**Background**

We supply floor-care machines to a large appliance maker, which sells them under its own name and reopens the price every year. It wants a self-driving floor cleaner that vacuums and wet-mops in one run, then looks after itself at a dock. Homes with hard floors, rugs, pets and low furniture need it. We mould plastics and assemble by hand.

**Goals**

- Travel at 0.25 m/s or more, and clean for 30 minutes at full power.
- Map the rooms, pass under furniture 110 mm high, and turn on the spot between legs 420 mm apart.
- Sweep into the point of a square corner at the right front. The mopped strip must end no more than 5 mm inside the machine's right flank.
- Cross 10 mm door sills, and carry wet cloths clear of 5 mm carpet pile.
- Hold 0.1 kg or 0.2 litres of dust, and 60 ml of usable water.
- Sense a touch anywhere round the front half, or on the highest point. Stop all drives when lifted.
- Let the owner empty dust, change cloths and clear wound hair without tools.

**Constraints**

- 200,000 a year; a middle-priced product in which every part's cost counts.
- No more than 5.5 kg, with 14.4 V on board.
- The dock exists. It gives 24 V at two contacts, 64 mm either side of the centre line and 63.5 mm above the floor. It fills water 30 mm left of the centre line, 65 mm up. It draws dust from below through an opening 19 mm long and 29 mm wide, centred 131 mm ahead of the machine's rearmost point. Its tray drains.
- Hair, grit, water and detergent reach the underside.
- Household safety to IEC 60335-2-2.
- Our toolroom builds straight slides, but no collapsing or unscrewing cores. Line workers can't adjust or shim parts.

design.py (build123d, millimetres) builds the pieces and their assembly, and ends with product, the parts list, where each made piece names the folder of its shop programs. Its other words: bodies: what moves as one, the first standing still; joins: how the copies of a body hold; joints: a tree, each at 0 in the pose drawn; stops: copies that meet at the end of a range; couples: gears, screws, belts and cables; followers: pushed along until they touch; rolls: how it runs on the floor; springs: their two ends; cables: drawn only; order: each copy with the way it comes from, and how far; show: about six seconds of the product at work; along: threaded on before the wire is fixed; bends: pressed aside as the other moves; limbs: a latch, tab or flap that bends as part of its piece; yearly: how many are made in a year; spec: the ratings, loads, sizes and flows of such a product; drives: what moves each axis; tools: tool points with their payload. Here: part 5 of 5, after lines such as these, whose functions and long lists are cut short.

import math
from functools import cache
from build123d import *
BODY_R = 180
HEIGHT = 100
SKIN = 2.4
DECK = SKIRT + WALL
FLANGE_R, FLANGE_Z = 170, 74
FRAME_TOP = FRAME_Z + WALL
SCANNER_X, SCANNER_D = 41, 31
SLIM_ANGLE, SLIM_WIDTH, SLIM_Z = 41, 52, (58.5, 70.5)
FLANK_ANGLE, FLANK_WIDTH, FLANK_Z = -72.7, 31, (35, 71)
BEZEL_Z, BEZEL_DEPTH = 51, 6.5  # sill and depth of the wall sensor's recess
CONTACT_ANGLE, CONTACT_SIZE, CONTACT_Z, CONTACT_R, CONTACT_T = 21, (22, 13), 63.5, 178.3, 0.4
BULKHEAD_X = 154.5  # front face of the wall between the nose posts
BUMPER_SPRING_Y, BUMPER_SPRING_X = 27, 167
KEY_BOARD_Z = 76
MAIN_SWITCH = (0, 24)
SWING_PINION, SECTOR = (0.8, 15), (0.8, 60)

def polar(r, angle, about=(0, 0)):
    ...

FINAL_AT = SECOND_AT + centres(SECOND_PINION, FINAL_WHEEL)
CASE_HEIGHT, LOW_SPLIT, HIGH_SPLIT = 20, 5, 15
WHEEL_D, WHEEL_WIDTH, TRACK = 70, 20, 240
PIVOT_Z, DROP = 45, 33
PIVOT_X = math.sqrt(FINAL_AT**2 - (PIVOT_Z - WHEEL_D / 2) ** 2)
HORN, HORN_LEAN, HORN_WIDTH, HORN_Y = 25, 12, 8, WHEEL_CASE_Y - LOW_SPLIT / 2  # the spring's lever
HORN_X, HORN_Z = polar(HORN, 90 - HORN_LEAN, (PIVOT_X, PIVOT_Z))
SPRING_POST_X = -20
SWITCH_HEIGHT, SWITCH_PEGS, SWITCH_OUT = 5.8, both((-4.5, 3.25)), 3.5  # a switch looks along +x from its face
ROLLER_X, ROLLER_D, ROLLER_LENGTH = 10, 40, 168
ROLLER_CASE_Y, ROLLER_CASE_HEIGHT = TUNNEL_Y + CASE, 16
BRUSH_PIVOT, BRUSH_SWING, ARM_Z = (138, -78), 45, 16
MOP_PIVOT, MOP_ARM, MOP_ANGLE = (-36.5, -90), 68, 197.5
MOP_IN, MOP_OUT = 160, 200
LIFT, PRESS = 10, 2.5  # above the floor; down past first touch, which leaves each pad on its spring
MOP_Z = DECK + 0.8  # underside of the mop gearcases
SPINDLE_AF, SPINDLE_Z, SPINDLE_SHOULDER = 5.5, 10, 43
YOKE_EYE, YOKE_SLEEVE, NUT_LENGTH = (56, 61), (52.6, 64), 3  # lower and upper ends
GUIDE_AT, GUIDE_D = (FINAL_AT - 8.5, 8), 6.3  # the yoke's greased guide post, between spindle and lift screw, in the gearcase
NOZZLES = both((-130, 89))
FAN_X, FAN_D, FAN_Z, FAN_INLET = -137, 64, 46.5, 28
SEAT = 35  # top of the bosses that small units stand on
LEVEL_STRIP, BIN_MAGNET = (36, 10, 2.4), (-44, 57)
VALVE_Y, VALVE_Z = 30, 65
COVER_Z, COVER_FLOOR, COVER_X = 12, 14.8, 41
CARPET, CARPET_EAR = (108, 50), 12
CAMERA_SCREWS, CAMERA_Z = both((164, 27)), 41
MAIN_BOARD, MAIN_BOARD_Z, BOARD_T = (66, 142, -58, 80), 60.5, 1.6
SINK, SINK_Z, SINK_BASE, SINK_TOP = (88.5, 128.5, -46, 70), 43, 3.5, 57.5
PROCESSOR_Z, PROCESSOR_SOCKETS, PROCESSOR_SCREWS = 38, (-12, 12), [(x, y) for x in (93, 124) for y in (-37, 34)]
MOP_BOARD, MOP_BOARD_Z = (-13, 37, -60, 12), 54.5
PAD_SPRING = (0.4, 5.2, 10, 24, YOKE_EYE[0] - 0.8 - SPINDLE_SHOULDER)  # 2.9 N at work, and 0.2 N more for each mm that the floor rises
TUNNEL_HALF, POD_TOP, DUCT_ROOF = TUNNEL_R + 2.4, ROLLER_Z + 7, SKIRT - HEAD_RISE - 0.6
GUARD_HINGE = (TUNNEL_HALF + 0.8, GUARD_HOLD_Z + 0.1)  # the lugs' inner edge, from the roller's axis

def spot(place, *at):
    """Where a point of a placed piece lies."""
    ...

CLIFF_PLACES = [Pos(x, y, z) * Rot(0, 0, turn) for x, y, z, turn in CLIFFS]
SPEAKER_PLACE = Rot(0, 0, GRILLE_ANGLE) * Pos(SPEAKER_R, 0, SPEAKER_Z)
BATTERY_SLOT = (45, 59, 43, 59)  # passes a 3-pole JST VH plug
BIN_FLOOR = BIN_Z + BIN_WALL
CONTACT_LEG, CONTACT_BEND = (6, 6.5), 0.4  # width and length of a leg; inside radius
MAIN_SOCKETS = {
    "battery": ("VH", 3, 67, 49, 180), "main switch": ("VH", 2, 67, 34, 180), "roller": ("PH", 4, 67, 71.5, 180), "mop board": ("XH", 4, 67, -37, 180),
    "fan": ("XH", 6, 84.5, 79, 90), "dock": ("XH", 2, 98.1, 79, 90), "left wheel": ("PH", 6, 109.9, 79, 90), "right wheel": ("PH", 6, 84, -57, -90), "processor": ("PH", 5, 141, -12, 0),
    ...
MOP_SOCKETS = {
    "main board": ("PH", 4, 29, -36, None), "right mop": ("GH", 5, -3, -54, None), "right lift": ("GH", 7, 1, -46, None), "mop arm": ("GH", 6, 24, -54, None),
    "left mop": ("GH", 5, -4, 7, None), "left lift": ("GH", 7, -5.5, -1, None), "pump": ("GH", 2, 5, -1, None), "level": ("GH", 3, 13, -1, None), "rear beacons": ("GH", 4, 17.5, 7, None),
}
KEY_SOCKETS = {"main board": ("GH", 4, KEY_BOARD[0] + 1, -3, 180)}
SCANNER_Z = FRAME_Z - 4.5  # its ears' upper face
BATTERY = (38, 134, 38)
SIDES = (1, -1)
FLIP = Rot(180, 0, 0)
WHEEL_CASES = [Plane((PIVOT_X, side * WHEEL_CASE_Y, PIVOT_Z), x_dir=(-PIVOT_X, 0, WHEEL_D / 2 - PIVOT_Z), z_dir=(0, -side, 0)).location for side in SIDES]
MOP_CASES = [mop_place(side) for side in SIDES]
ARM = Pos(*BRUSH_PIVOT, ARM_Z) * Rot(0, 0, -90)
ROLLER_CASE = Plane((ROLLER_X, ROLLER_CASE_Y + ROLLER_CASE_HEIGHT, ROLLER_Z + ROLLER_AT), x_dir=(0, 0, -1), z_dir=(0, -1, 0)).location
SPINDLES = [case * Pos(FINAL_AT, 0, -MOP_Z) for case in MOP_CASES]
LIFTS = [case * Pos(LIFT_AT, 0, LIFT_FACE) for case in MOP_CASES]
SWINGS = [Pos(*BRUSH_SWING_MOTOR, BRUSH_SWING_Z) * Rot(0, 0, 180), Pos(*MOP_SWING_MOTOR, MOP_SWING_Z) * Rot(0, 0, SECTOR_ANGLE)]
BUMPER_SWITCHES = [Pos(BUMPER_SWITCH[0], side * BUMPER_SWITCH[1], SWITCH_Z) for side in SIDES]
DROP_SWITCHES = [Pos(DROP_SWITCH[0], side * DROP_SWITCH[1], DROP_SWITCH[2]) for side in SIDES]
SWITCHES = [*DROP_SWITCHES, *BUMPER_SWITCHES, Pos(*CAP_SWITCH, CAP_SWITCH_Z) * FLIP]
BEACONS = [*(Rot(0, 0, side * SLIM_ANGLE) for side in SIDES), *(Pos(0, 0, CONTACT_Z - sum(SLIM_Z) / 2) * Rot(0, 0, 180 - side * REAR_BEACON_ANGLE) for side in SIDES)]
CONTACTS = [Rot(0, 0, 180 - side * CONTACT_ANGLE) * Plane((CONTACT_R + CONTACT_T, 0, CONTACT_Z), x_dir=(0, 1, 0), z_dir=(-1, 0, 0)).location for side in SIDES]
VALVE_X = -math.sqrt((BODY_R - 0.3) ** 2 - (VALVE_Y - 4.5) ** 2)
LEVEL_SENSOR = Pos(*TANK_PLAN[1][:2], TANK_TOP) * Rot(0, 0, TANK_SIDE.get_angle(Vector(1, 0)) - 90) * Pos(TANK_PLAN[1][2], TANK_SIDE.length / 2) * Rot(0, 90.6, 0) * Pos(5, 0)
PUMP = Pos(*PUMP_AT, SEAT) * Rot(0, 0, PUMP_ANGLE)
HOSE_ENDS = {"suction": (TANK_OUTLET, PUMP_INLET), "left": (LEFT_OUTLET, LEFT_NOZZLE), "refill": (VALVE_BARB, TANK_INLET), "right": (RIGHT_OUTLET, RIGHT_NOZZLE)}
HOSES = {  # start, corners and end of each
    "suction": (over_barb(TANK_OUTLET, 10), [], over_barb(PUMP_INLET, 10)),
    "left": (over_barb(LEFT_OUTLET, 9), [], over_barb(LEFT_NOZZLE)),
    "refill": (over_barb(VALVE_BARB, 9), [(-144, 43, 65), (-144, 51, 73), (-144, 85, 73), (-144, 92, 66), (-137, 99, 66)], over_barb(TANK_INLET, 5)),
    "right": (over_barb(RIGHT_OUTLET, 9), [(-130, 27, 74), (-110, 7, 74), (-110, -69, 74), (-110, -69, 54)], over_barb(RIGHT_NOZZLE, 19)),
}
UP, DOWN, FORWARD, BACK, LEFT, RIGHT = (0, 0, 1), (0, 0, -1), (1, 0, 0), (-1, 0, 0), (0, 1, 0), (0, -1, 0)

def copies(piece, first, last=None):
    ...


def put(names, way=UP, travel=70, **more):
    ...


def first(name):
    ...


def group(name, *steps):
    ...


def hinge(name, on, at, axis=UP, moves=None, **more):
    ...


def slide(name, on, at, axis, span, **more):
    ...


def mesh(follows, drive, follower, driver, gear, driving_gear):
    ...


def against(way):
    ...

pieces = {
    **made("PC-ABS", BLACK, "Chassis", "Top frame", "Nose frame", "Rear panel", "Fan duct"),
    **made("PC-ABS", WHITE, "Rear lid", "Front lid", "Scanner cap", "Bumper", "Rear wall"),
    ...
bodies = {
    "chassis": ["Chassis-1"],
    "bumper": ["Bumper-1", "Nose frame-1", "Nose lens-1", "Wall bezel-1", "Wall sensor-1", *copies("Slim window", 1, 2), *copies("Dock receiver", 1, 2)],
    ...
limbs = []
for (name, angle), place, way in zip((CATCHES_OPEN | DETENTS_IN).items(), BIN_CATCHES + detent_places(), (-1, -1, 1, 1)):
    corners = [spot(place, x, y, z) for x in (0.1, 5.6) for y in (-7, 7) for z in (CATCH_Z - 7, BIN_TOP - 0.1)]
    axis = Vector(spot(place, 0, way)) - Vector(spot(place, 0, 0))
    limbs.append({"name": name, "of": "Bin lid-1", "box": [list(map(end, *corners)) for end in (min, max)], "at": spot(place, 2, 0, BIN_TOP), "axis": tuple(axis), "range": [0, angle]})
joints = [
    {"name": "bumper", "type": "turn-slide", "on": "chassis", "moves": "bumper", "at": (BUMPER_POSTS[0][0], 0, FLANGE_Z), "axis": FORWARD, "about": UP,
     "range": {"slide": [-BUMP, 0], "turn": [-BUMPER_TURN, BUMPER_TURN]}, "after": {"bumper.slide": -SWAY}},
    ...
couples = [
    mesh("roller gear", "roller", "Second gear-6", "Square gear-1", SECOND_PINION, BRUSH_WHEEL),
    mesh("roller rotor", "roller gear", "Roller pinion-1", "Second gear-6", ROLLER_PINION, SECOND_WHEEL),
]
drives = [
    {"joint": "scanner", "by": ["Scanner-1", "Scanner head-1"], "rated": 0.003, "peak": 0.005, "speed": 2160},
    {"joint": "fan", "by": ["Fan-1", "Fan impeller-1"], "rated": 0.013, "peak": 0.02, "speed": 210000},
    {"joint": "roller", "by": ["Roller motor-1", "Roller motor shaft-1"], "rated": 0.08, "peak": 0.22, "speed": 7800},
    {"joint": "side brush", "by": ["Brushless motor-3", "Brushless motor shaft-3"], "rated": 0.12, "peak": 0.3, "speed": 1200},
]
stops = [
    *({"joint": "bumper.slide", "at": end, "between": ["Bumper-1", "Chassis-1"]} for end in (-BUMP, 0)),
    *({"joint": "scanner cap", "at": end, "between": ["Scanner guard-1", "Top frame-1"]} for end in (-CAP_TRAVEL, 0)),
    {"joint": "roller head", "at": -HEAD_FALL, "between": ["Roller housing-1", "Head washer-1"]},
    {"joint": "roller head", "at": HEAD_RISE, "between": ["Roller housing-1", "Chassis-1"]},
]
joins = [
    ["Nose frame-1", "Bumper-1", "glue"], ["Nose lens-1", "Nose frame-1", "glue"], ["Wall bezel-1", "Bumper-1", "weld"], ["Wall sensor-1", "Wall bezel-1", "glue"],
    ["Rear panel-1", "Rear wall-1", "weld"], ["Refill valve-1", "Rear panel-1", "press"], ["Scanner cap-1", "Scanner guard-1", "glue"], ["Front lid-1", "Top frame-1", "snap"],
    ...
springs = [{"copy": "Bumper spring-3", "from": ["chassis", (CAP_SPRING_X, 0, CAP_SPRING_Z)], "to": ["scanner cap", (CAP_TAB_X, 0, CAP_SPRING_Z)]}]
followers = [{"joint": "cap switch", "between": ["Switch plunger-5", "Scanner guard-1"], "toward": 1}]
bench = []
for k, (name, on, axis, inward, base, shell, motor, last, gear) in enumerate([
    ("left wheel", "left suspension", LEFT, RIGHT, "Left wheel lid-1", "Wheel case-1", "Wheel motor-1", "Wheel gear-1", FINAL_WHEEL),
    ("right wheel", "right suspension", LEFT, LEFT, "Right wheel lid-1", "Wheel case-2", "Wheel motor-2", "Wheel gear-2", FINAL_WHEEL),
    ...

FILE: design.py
for k, (side, word) in enumerate(zip(SIDES, ("left", "right")), 1):
    lid, hood, outward = f"{word.title()} wheel lid-1", f"{word.title()} hood-1", (0, side, 0)
    suspension, wheel, mop, carrier = f"{word} suspension", f"{word} wheel", f"{word} mop", "chassis" if side > 0 else "mop arm"
    spindle, lift_screw = spot(SPINDLES[k - 1], 0, 0, SPINDLE_SHOULDER), spot(LIFTS[k - 1], 0, 0, 0)
    case_screws, bushes = copies("Wheel case screw", 4 * k - 3, 4 * k), copies("Axle bush", 2 * k - 1, 2 * k)
    inner_rings, outer_rings = (copies(f"Mop bearing {which}", 2 * k - 1, 2 * k) for which in ("inner", "outer"))
    bodies |= {
        suspension: [f"Wheel case-{k}", lid, f"Wheel motor-{k}", *case_screws, *bushes, *copies("Gear pin", 2 * k - 1, 2 * k), *copies("Motor screw", 2 * k - 1, 2 * k)],
        wheel: [f"Axle-{k}", f"Wheel gear-{k}", f"Wheel hub-{k}", f"Tyre-{k}"],
        f"{wheel} switch": [f"Switch plunger-{k}"],
        f"{word} bumper switch": [f"Switch plunger-{k + 2}"],
        mop: [f"Mop gear-{k}", *inner_rings],
        f"{word} pad": [f"Spindle-{k}", f"Clip-{k}", f"Mop disc-{k}", f"Disc magnet-{k}", f"Pad backing-{k}", f"Mop pad-{k}"],
        f"{word} lift": [f"Yoke-{k}", f"Lift nut-{k}", f"Thrust washer-{k}"],
        f"{word} lift screw": [f"Lift screw-{k}"],
    }
    joints += [
        hinge(suspension, "chassis", (PIVOT_X, side * TRACK / 2, PIVOT_Z), RIGHT, range=[0, DROP], lifted=True),
        hinge(wheel, suspension, (0, side * TRACK / 2, WHEEL_D / 2), LEFT),
        slide(f"{wheel} switch", "chassis", spot(DROP_SWITCHES[k - 1], 0, 0, SWITCH_HEIGHT / 2), FORWARD, [-3, 0]),
        slide(f"{word} bumper switch", "chassis", spot(BUMPER_SWITCHES[k - 1], 0, 0, SWITCH_HEIGHT / 2), FORWARD, [-3, 0]),
        hinge(mop, carrier, spot(MOP_CASES[k - 1], FINAL_AT, 0, 8)),
        slide(f"{word} pad", mop, spot(MOP_CASES[k - 1], FINAL_AT, 0, 8), UP, [-PRESS, LIFT]),
        slide(f"{word} lift", carrier, spot(MOP_CASES[k - 1], *GUIDE_AT, sum(YOKE_SLEEVE) / 2 - MOP_Z), UP, [-PRESS, LIFT]),
        hinge(f"{word} lift screw", carrier, lift_screw),
    ]
    couples.append({"follows": f"{word} lift screw", "drive": f"{word} lift", "ratio": -360 / 0.5, "between": [f"Lift screw-{k}", f"Lift nut-{k}"]})
    followers += [
        {"joint": f"{wheel} switch", "between": [f"Switch plunger-{k}", lid], "toward": 1},
        {"joint": f"{word} bumper switch", "between": [f"Switch plunger-{k + 2}", "Bumper-1"], "toward": 1},
        {"joint": f"{word} pad", "between": [f"Clip-{k}", f"Yoke-{k}"], "toward": -1},
    ]
    stops += [
        {"joint": suspension, "at": 0, "between": [f"Wheel case-{k}", hood]},
        {"joint": suspension, "at": DROP, "between": [lid, hood]},
        {"joint": f"{word} lift", "at": -PRESS, "between": [f"Yoke-{k}", f"Lift motor-{k}"]},
        {"joint": f"{word} lift", "at": LIFT, "between": [f"Yoke-{k}", f"Stop washer-{k}"]},
    ]
    springs += [
        {"copy": f"Wheel spring-{k}", "from": ["chassis", (SPRING_POST_X + 4.7, side * HORN_Y, HORN_Z)], "to": [suspension, (HORN_X - 4.7, side * HORN_Y, HORN_Z)]},
        {"copy": f"Bumper spring-{k}", "from": ["chassis", (BULKHEAD_X, side * BUMPER_SPRING_Y, FLANGE_Z + SKIN / 2)], "to": ["bumper", (BUMPER_SPRING_X, side * BUMPER_SPRING_Y, FLANGE_Z + SKIN / 2)]},
        {"copy": f"Pad spring-{k}", "from": [f"{word} pad", spindle], "to": [f"{word} lift", (*spindle[:2], SPINDLE_SHOULDER + PAD_SPRING[4])]},
    ]
    drives += [
        {"joint": wheel, "by": [f"Wheel motor-{k}", f"Wheel motor shaft-{k}"], "rated": 0.35, "peak": 1, "speed": 492},
        {"joint": mop, "by": [f"Brushless motor-{k}", f"Brushless motor shaft-{k}"], "rated": 0.2, "peak": 0.4, "speed": 1020},
        {"joint": f"{word} lift", "by": [f"Lift motor-{k}", f"Lift screw-{k}"], "rated": 10, "peak": 14, "speed": 7},
    ]
    joins += [
        [f"Wheel gear-{k}", f"Axle-{k}", "press"], [f"Wheel hub-{k}", f"Axle-{k}", "press"], [f"Tyre-{k}", f"Wheel hub-{k}", "overmould"],
        [bushes[0], lid, "press"], [bushes[1], f"Wheel case-{k}", "press"], [f"Switch-{k}", hood, "press"],
        [outer_rings[0], f"Mop case-{k}", "press"], [outer_rings[1], f"Mop cover-{k}", "press"], *([ring_, f"Mop gear-{k}", "press"] for ring_ in inner_rings),
        [f"Lift nut-{k}", f"Yoke-{k}", "press"], [f"Disc magnet-{k}", f"Mop disc-{k}", "glue"], [f"Disc magnet-{k}", f"Spindle-{k}", "magnet"],
        [f"Pad backing-{k}", f"Mop disc-{k}", "glue"], [f"Mop pad-{k}", f"Pad backing-{k}", "sew"],  # the backing is hook tape, and the pad peels off it
    ]
    sector_steps = [put("Mop sector-1", UP, 30), put(copies("Sector screw", 1, 2), UP, 30)] if side < 0 else []
    to_pivot = tuple(a - b for a, b in zip(spot(MOP_CASES[k - 1], 1, 0), spot(MOP_CASES[k - 1], 0, 0)))
    bench += [
        group(f"{wheel} tyre", first(f"Wheel hub-{k}"), {"put": [f"Tyre-{k}"], "in_place": "poured"}),  # injected round the hub
        group(f"{wheel} arm", first(f"@{wheel} gears"), put(f"@{wheel} motor", against(outward), 45), put(case_screws, outward, 20), put(f"@{wheel} tyre", against(outward), 50)),
        group(f"{word} yoke", first(f"Yoke-{k}"), put(f"Lift nut-{k}", UP, 10)),
        group(
            f"{mop} drive", first(f"@{mop} gears"), put(f"@{mop} motor", UP, 30), put(copies("Mop case screw", *((1, 4) if side > 0 else (5, 6))), UP, 30), *sector_steps,
            put([f"Lift motor-{k}", f"Lift screw-{k}"], UP, 30), put(copies("Lift motor screw", 2 * k - 1, 2 * k), UP, 25), put(f"Spindle-{k}", DOWN, 45), put(f"Pad spring-{k}", UP, 25),
            put(f"Thrust washer-{k}", UP, 20), put(f"@{word} yoke", UP, 30), put(f"Clip-{k}", to_pivot, 12), put(f"Stop washer-{k}", UP, 10), put(f"Stop screw-{k}", UP, 20),
        ),
        group(f"{word} pad", first(f"Mop disc-{k}"), put(f"Disc magnet-{k}", DOWN, 15), put(f"Pad backing-{k}", DOWN, 10), put(f"Mop pad-{k}", DOWN, 10)),
    ]

for k, (arm, sector_) in enumerate((("brush arm", "Brush sector-1"), ("mop arm", "Mop sector-1")), 1):
    bodies[f"{arm} pinion"] = [f"Swing motor shaft-{k}", f"Swing pinion-{k}"]
    joints.append(hinge(f"{arm} pinion", "chassis", spot(SWINGS[k - 1], 0, 0, 0)))
    couples.append(mesh(f"{arm} pinion", arm, f"Swing pinion-{k}", sector_, SWING_PINION, SECTOR))
    drives.append({"joint": arm, "by": [f"Swing motor-{k}", f"Swing motor shaft-{k}"], "rated": 0.3, "peak": 0.45, "speed": 37})
    joins.append([f"Swing pinion-{k}", f"Swing motor shaft-{k}", "press"])
    bench.append(group(f"{arm} motor", {"put": [f"Swing motor-{k}", f"Swing motor shaft-{k}"]}, put(f"Swing pinion-{k}", DOWN, 10)))


def outward_at(angle):
    return (*polar(1, angle), 0)


bench += [
    group("brush drive", first("@side brush gears"), put("@side brush motor", UP, 30), put(copies("Arm screw", 1, 3), DOWN, 20)),
    group("brush", {"put": copies("Tuft", 1, 2)}, {"put": ["Side brush-1"], "in_place": "poured"}),  # injected round the tufts
    group("caster roller", first("Caster roller-1"), put("Caster pin-1", LEFT, 30)),
    group("caster", first("Caster fork-1"), put("Caster stem-1", UP, 15), put("@caster roller", DOWN, 25)),
    group(
        "roller motor", first("Roller case-1"), put(["Drive bearing inner-1", "Drive bearing outer-1"], LEFT, 15), put(["Roller motor-1", "Roller motor shaft-1"], RIGHT, 25),
        put(copies("Motor screw", 11, 12), LEFT, 15), put("Roller pinion-1", LEFT, 15),
    ),
    group(
        "roller drive", first("Roller lid-1"), put(["Short pin-2", "Stub pin-1"], RIGHT, 20), put("Second gear-6", RIGHT, 20), put("Square gear-1", RIGHT, 20),
        put("@roller motor", RIGHT, 25), put(copies("Roller lid screw", 1, 4), RIGHT, 20),
    ),
    group(
        "roller", first("Roller tube-1"), {"put": ["Roller vanes-1"], "in_place": "poured"}, put("Drive cap-1", LEFT, 15), put("Idle cap-1", RIGHT, 15), put("Roller pin-1", RIGHT, 15),
        put(["Roller bearing inner-1", "Roller bearing outer-1"], RIGHT, 10),
    ),  # the vanes are injected round the tube
    group("roller guard", first("Roller guard-1"), put("Squeegee-1", DOWN, 10)),
    group(
        "roller head", first("Roller housing-1"), put("@roller", DOWN, 40), put("@roller drive", LEFT, 50), put(copies("Roller case screw", 1, 2), LEFT, 25),
        {"put": ["@roller guard"], "turn": {"at": (ROLLER_X + GUARD_HINGE[0], 0, GUARD_HINGE[1]), "axis": RIGHT, "angle": 12}, "path": [(2, 0, 0), (0, 0, -30)]},
    ),
    group("rear cover", first("Rear cover-1"), put("Tail roller-1", UP, 25)),
    group("filter", first("Filter-1"), put("Filter seal-1", FORWARD, 15)),
    group("duct", first("Fan duct-1"), put("Outlet seal-1", FORWARD, 10), put("Fan seal-1", UP, 15), put("Duct seal-1", DOWN, 10)),
    group("bin lid", first("Bin lid-1"), put("Lid seal-1", DOWN, 20)),
    group("tank", first("Tank-1"), put("Tank lid-1", UP, 10), put("Level sensor-1", RIGHT, 10)),
    group(
        "rear panel", first("Rear panel-1"), *(put(f"Charging contact-{k}", outward_at(180 - side * CONTACT_ANGLE), 12) for k, side in enumerate(SIDES, 1)),
        put("Refill valve-1", BACK, 20), put(copies("Dock receiver", 3, 4), FORWARD, 15),
    ),
    group("rear wall", first("Rear wall-1"), put("@rear panel", FORWARD, 60)),
    group("nose", first("Nose frame-1"), put("Nose lens-1", BACK, 15)),
    group(
        "bumper", first("Bumper-1"), put("@nose", FORWARD, 15), put("Wall bezel-1", LEFT, 25), put("Wall sensor-1", outward_at(180 + FLANK_ANGLE), 15),
        *(put(f"Slim window-{k}", outward_at(side * SLIM_ANGLE), 10) for k, side in enumerate(SIDES, 1)),
        *(put(f"Dock receiver-{k}", outward_at(180 + side * SLIM_ANGLE), 15) for k, side in enumerate(SIDES, 1)), put(copies("Bumper spring", 1, 2), BACK, 25),
    ),
    group(
        "top frame", first("Top frame-1"), put("Bumper spring-3", UP, 15), put("Scanner guard-1", UP, 15), put(copies("Guard washer", 1, 3), DOWN, 15), put(copies("Guard screw", 1, 3), DOWN, 15),
        put(["Switch-5", "Switch plunger-5"], DOWN, 15), put(["Scanner-1", "Scanner head-1"], DOWN, 35), put(copies("Scanner screw", 1, 4), DOWN, 20),
        put("Key board-1", DOWN, 20), put(copies("Board screw", 7, 8), DOWN, 15), put(copies("Key pad", 1, 2), UP, 15), put("Main switch-1", UP, 30), put(copies("Lid magnet", 5, 8), UP, 15),
    ),
    group("bin", first("Bin-1"), put("Emptying flap-1", DOWN, 10), {"put": ["Chimney flap-1"], "path": [(-4, 0, 0), (0, 0, 40)]}, {"put": ["Bin magnet-1"], "path": [(-4, 0, 0), (0, 0, 40)]}, put("@filter", UP, 55), put("@bin lid", UP, 20)),
    group("rear lid", first("Rear lid-1"), put(copies("Lid magnet", 1, 4), DOWN, 10)),
]

order = [
    *bench,
    first("Chassis-1"),
    put("@caster", DOWN, 45), put("Clip-3", BACK, 12),
    put("@brush drive", DOWN, 45), put("Brush sector-1", UP), put("@brush arm motor"), put(copies("Swing motor screw", 1, 2)),
    put("Throat lip-1", DOWN, 20), put(["Throat seal-1", "Port seal-1"], UP, 20),
    put("@roller head", DOWN, 80), put(copies("Head washer", 1, 4), DOWN, 30), put(copies("Head screw", 1, 4), DOWN, 30),
    put(["@left wheel arm", "@right wheel arm"], UP, 90), put(["Left hood-1", "Right hood-1"]), put(copies("Hood screw", 1, 6)),
    *(put([f"Switch-{k}", f"Switch plunger-{k}"]) for k in range(1, 5)), put(copies("Wheel spring", 1, 2)),
    put(["@left mop drive", "@right mop drive"], UP, 80), put(copies("Stud washer", 1, 4), DOWN, 30), put(copies("Stud screw", 1, 4), DOWN, 30),
    put("@mop arm motor"), put(copies("Swing motor screw", 3, 4)),
    put("@duct"), put(copies("Duct screw", 1, 2)), put(["Fan-1", "Fan impeller-1"]), put(copies("Fan screw", 1, 4)),
    put("@tank"), put(copies("Tank screw", 1, 2)), put("Pump-1"), put(copies("Pump screw", 1, 2)),
    put([*copies("Cliff sensor", 1, 4), "Carpet sensor-1"], UP, 80), put(copies("Sensor screw", 1, 5)),
    put(["Camera-1", "Speaker-1"]), put([*copies("Camera screw", 1, 2), "Speaker screw-1"]),
    put("Processor-1"), put("Thermal pad-1"), put("Heat sink-1"), put(copies("Sink screw", 1, 4)),
    put(["Main board-1", "Mop board-1"]), put(copies("Board screw", 1, 6)),
    put("@rear wall"), *({"put": [f"{hose.title()} hose-1"], "in_place": "threaded"} for hose in HOSES),  # laid by hand and pushed on their spigots
    *({"put": copies("Hose clip", 2 * k - 1, 2 * k), "along": f"{hose.title()} hose-1"} for k, hose in enumerate(HOSE_ENDS, 1)),
    put("@bumper"), put("@top frame", UP, 40), put(copies("Frame screw", 1, 6) + copies("Sunk screw", 1, 2), UP, 30),
    put("Battery pad-1", DOWN, 60), put("Battery-1", DOWN, 60), put("Bottom cover-1", DOWN, 30), put("@rear cover", DOWN, 30), put(copies("Cover screw", 1, 15), DOWN, 30),
    put("@brush", DOWN, 20), put(["@left pad", "@right pad"], DOWN, 20),
    put("@bin", UP, 75), put("Front lid-1", UP, 35), put("@rear lid", UP, 30), put("Scanner cap-1", UP, 15),
]


# Cables

BEND = 3.15  # radius of a bend, in diameters
MOUTH = {"VH": 4, "XH": 3, "PH": 2.6, "GH": 2}  # height of a side entry's middle
PLUG_TOP = {"PH": 8, "GH": 7.3}  # height of a mated top entry
RED, PLAIN = "#b3261e rubber", "black rubber"
SLEEVED = 2.6  # two to seven thin cores in one sleeve


def straight(at, way, run):
    """The end of a lead, and its first corner."""
    return at, tuple(Vector(at) + Vector(way) * run)


def plug(sockets, level, name, run, pole=0):
    series, _, x, y, bearing = sockets[name]
    if bearing is None:
        return straight((x + pole, y, level + BOARD_T + PLUG_TOP[series]), UP, run)
    return straight((*polar(-1.5, bearing, (x + pole, y)), level + BOARD_T + MOUTH[series]), outward_at(bearing), run)


def on_main(name, run, pole=0):
    return plug(MAIN_SOCKETS, MAIN_BOARD_Z, name, run, pole)


def on_mop(name, run, pole=0):
    return plug(MOP_SOCKETS, MOP_BOARD_Z, name, run, pole)


def lead(d, finish, *corners, rides=("chassis", 0)):
    """A cable from end to end, rounded at each corner. rides: the body that carries its far end, and how many of its points."""
    points = [Vector(corner) for corner in corners]
    ways = [(b - a).normalized() for a, b in zip(points, points[1:])]
    stations = [(points[0], ways[0])]
    for corner, before, after in zip(points[1:], ways, ways[1:]):
        reach = BEND * d * math.tan(math.radians(before.get_angle(after)) / 2)
        stations += [(corner - before * reach, before), (corner + after * reach, after)]
    stations.append((points[-1], ways[-1]))
    stations = [stations[0], *(a for a, b in zip(stations[1:], stations[2:]) if (a[0] - b[0]).length > 1.5 and (a[0] - points[0]).length > 1.5), stations[-1]]
    carriers = ["chassis"] * (len(stations) - rides[1]) + [rides[0]] * rides[1]
    return {"d": d, "finish": finish, "through": [[body, tuple(at), tuple(way)] for body, (at, way) in zip(carriers, stations)]}


KEY_PLUG = spot(Pos(0, 0, KEY_BOARD_Z) * FLIP, *plug(KEY_SOCKETS, 0, "main board", 0)[0])
CONTACT_LEGS = [spot(place, 0, (CONTACT_T - CONTACT_SIZE[1]) / 2, CONTACT_LEG[1]) for place in CONTACTS]
WHEEL_PLUGS = [spot(case, -11.4, 0, CASE_HEIGHT + 51) for case in WHEEL_CASES]
MOP_PLUGS = [spot(case, -7.7, side * 4.5, CASE_HEIGHT + 19.5) for case, side in zip(MOP_CASES, SIDES)]
LIFT_PLUGS = [spot(place, -8.5, 4, -6) for place in LIFTS]
SWING_PLUGS = [spot(place, 15, 0, 12) for place in SWINGS]
CLIFF_PLUGS = [spot(place, 0, 0, 2) for place in CLIFF_PLACES]
DROP_PLUGS = [spot(place, -3, -side * 6.4, SWITCH_HEIGHT / 2) for place, side in zip(DROP_SWITCHES, SIDES)]
BUMPER_PLUGS = [spot(place, -6.5, 0, SWITCH_HEIGHT / 2) for place in BUMPER_SWITCHES]
BEACON_PLUGS = [spot(place, BODY_R - SKIN - 5.4, 0, sum(SLIM_Z) / 2) for place in BEACONS]
PROCESSOR_PLUGS = [(SINK[1] - 0.5, y, PROCESSOR_Z + 3.1) for y in PROCESSOR_SOCKETS]

# Rails: pack 14.4 V, 10 A fuse, main switch -> VBAT 14.4 V, 8 A running and 12 A for moments; TPS5430 -> 5 V, 2 A; AMS1117 -> 3.3 V, 0.3 A.
#   The mop board takes 14.4 V through a 2 A fuse, and makes 3.3 V, 50 mA with an L78L33.
#   The dock gives 24 V through a 3 A fuse, a clamp and a blocking diode; an LT3652HV charges with 2 A, then 16.8 V, and stops on the pack's thermistor, on its timer or on the controller's word.
# Main board: wheels (limited to 1.2 A each), roller (3.3 A, two poles a lead) and brush arm (0.33 A) on a DRV8870 each, with their encoders and end sensors in the same cables;
#   fan (4.2 A, two poles a lead, 6.3 A fuse) and side brush (0.4 A, 1 A fuse) on VBAT with PWM and tachometer to their own drivers; scanner and processor on 5 V and a serial line each, the camera on the processor;
#   cliff, wall, carpet and front dock sensors and the keys on 3.3 V and an input each; bumper, cap and wheel switches on inputs; the speaker on a PAM8302.
# Mop board: both pads (0.4 A and a 1 A fuse each) on VBAT with PWM and tachometer; lifts on a DRV8848 each, with their home sensors in the same cables; mop arm on a DRV8870;
#   pump on an AO3400 and a 0.5 A fuse; level sensor, bin magnet and the two rear dock sensors on an input each.
# There are no brakes and no stop button: the main switch cuts all drives, and the wheel switches and the watchdog stop them.
# Each cable bears the name of its socket. Those of the pack and of the top frame have slack, so that the pack comes out and the frame lifts before they are unplugged.
# The long ones are taped into three looms. These lie in the chassis's forks, which the top frame shuts, and behind the hoods' fences, clear of gears, springs and yokes.
cables = [
    lead(4, RED, *on_main("battery", 2), (7, 51, 63), (52, 90, 72), *straight((BATTERY_SLOT[0] + 7, 51, COVER_FLOOR + BATTERY[2]), UP, 10)[::-1]),
    lead(4, RED, *on_main("main switch", 10), (48, 55, 71), (MAIN_SWITCH[0] + 2.4, MAIN_SWITCH[1], FRAME_TOP - 19.5)),
    lead(2.8, PLAIN, *on_main("mop board", 3), *on_mop("main board", 13)[::-1]),
    lead(2.8, PLAIN, *on_main("roller", 5), (45, 52, 74), (11, 31, 67), spot(ROLLER_CASE, -9.4, -4.5, ROLLER_CASE_HEIGHT + 48.5), rides=("roller head", 3)),
    lead(SLEEVED, PLAIN, *on_main("processor", 19), *straight(PROCESSOR_PLUGS[0], FORWARD, 10)[::-1]),
    lead(SLEEVED, PLAIN, *straight(PROCESSOR_PLUGS[1], FORWARD, 2), *straight((CAMERA_SCREWS[0][0] - 7.5, 8, CAMERA_Z + 11), BACK, 2)[::-1]),  # camera
    lead(SLEEVED, PLAIN, *on_main("keys", 10), (84, 20, 74), (95, -2, 69), *straight(KEY_PLUG, BACK, 9)[::-1]),
    lead(SLEEVED, PLAIN, *on_main("scanner", 10, -1.25), (77, -54, 73), *straight((SCANNER_X, -19.3, SCANNER_Z - 7), RIGHT, 15)[::-1]),
    lead(SLEEVED, PLAIN, *on_main("scanner", 13, 3), (77, -48, 70), (62, -49, 67), spot(SWITCHES[4], -3, 6.4, SWITCH_HEIGHT / 2)),  # the cap's switch
    lead(2.8, PLAIN, *on_main("left wheel", 6), (96, 93, 72), WHEEL_PLUGS[0], rides=("left suspension", 1)),
    lead(2.8, PLAIN, *on_main("right wheel", 3), (85, -85, 70), WHEEL_PLUGS[1], rides=("right suspension", 1)),
    lead(SLEEVED, PLAIN, *on_main("brush", 10), (127, -66, 75), *straight(spot(ARM, -7.7, 0, CASE_HEIGHT + 21), UP, 10)[::-1], rides=("brush arm", 3)),
    lead(SLEEVED, PLAIN, *on_main("brush arm", 9), (118, -50, 77), (107, -61, 75), (88, -76, 72), SWING_PLUGS[0]),
    lead(3.2, PLAIN, *on_main("fan", 26), (24, 38, 60), (-7, 32, 64), (-5, 59, 72), (-20, 72, 67), (-101, 46, 68), (FAN_X + 18.5, 6, FAN_Z + 21.5)),
    lead(SLEEVED, PLAIN, *on_mop("right mop", 13), (-20, -66, 76), (-43, -74, 71), MOP_PLUGS[1], rides=("mop arm", 3)),
    lead(SLEEVED, PLAIN, *on_mop("right lift", 10), (-54, -100, 72), (-68, -106, 58), LIFT_PLUGS[1], rides=("mop arm", 5)),
    lead(SLEEVED, PLAIN, *on_mop("mop arm", 10), SWING_PLUGS[1]),
    lead(SLEEVED, PLAIN, *on_mop("left mop", 9), (-10, 18, 72), (-12, 59, 67), (-33, 79, 72), MOP_PLUGS[0]),
    lead(SLEEVED, PLAIN, *on_mop("left lift", 14), (-9, 14, 69), (-13, 61, 64), (-26, 70, 64), LIFT_PLUGS[0]),
    lead(SLEEVED, PLAIN, *on_mop("pump", 16), (13, 28, 58), (-8, 42, 57), (-16, 66, 62), (-27, 74, 65), (-107, 44, 65), spot(PUMP, 0, -12.2, 10)),
    lead(SLEEVED, PLAIN, *on_mop("level", 15), (-10, 15, 65), (-8, 46, 64), (-9, 59, 74), (-12, 63, 77), spot(LEVEL_SENSOR, 3, 0, LEVEL_STRIP[2])),
    lead(SLEEVED, PLAIN, *on_mop("rear beacons", 19, -1.25), (16, 31, 60), (-4, 37, 48), (-19, 78, 61), (-27, 74, 68), (-141, 32, 73), BEACON_PLUGS[2]),
    lead(SLEEVED, PLAIN, *on_mop("rear beacons", 13, 1.25), (9, 34, 70), (-6, 41, 70), (-14, 63, 74), (-29, 71, 71), (-150, 30, 76), BEACON_PLUGS[3]),
    lead(1.8, RED, *on_main("dock", 7, 1.25), (71, 86, 61), (25, 35, 60), (-6, 38, 51), (-18, 70, 61), (-47, 67, 62), (-101, 47, 62), (-124, 51, 68), CONTACT_LEGS[0]),  # dock, plus
    lead(1.8, PLAIN, *on_main("dock", 12, -1.25), (80, 76, 74), (42, 47, 73), (20, 33, 60), (-6, 40, 54), (-15, 70, 61), (-31, 75, 63), (-94, 52, 75), (-152, 31, 74), (-162, -11, 70), CONTACT_LEGS[1]),  # dock, minus
    lead(SLEEVED, PLAIN, *on_main("left beacon", 11), (118, 101, 66), BEACON_PLUGS[0], rides=("bumper", 3)),
    lead(SLEEVED, PLAIN, *on_main("right beacon", 10), (118, -96, 70), BEACON_PLUGS[1], rides=("bumper", 3)),
    lead(SLEEVED, PLAIN, *on_main("wall", 9), (103, -65, 77), (83, -87, 71), (72, -155, 66), (53, -158, 65), (*polar(BODY_R - BEZEL_DEPTH - 4.8, FLANK_ANGLE), BEZEL_Z + 14), rides=("bumper", 3)),
    lead(SLEEVED, PLAIN, *on_main("left front cliff", 8), (152, 56, 78), *straight(CLIFF_PLUGS[0], UP, 18)[::-1]),
    lead(SLEEVED, PLAIN, *on_main("right front cliff", 9), (156, -53, 76), *straight(CLIFF_PLUGS[1], UP, 20)[::-1]),
    lead(SLEEVED, PLAIN, *on_main("left rear cliff", 9), (130, 78, 77), (84, 87, 69), (62, 114, 66), (36, 135, 66), (-29, 139, 68), (-26, 157, 66), *straight(CLIFF_PLUGS[2], UP, 3)[::-1]),
    lead(SLEEVED, PLAIN, *on_main("right rear cliff", 9), (92, -62, 76), (70, -113, 70), (53, -126, 73), (10, -135, 74), (-27, -139, 69), (-28, -155, 68), *straight(CLIFF_PLUGS[3], UP, 4)[::-1]),
    lead(SLEEVED, PLAIN, *on_main("carpet", 9), (139, 45, 77), (148, 51, 53), (CARPET[0] + 8, CARPET[1], SEAT - 1.5)),
    lead(SLEEVED, PLAIN, *on_main("left bumper", 10), (157, 55, 75), (147, 52, 60), BUMPER_PLUGS[0]),
    lead(SLEEVED, PLAIN, *on_main("right bumper", 9), (150, -50, 77), (155, -56, 37), BUMPER_PLUGS[1]),
    lead(SLEEVED, PLAIN, *on_main("left drop", 10), (103, 71, 75), (86, 85, 72), DROP_PLUGS[0]),
    lead(SLEEVED, PLAIN, *on_main("right drop", 9), (86, -58, 77), (79, -93, 69), DROP_PLUGS[1]),
    lead(SLEEVED, PLAIN, *on_main("speaker", 9), (87, -52, 77), (83, -67, 71), (79, -96, 66), (55, -127, 70), (2, -139, 73), (-29, -140, 72), spot(SPEAKER_PLACE, -4, -5, 16)),
]


def at_work(seconds, turns, pad_turns, **more):
    spinning = {name: turns * angle for name, angle in (("side brush", 360), ("roller", 720), ("scanner", 720), ("fan", 1080))} | {"left mop": 300 * pad_turns, "right mop": -300 * pad_turns}
    return {"move": spinning | {name.replace("_", " "): value for name, value in more.items()}, "seconds": seconds, "steady": True}


product = {
    "name": "Robot vacuum and mop",
    "yearly": 200000,
    "pieces": pieces,
    "bodies": bodies,
    "joins": joins,
    "joints": joints,
    "limbs": limbs,
    "stops": stops,
    "couples": couples,
    "followers": followers,
    "springs": springs,
    "bends": [["Filter seal-1", "Bin-1"]],
    "drives": drives,
    "cables": cables,
    "order": order,
    "rolls": {"along": FORWARD, "wheels": [["left wheel", "Tyre-1"], ["right wheel", "Tyre-2"], ["caster roller", "Caster roller-1"]]},
    "tools": [{"on": "Bin-1", "at": (-55, 0, BIN_FLOOR), "payload_kg": 0.1}],
    "show": [
        at_work(1.5, 2, 2, roll=120),
        at_work(1.3, 4, 4, roll=220, brush_arm=-BRUSH_SWING, mop_arm=MOP_IN - MOP_ANGLE),
        at_work(1.5, 6, 4, roll=330, left_lift=LIFT, right_lift=LIFT),
        at_work(1.5, 8, 4, roll=440, left_lift=0, right_lift=0),
        at_work(1.3, 10, 6, roll=540, brush_arm=0, mop_arm=0),
    ],
    "spec": {
        "size": [None, None, HEIGHT],
        "grams": 4800,
        "volts": 14.4,
        "flows": [
            {"of": "air", "in": (ROLLER_X - TUNNEL_HALF, 0, 14), "out": (FAN_X - 33, 0, FAN_Z + 9), "bore": 6},
            {"of": "water", "in": (VALVE_X + 2, VALVE_Y, VALVE_Z), "out": (*NOZZLES[0], DECK), "bore": 1.2},
        ],
    },
}
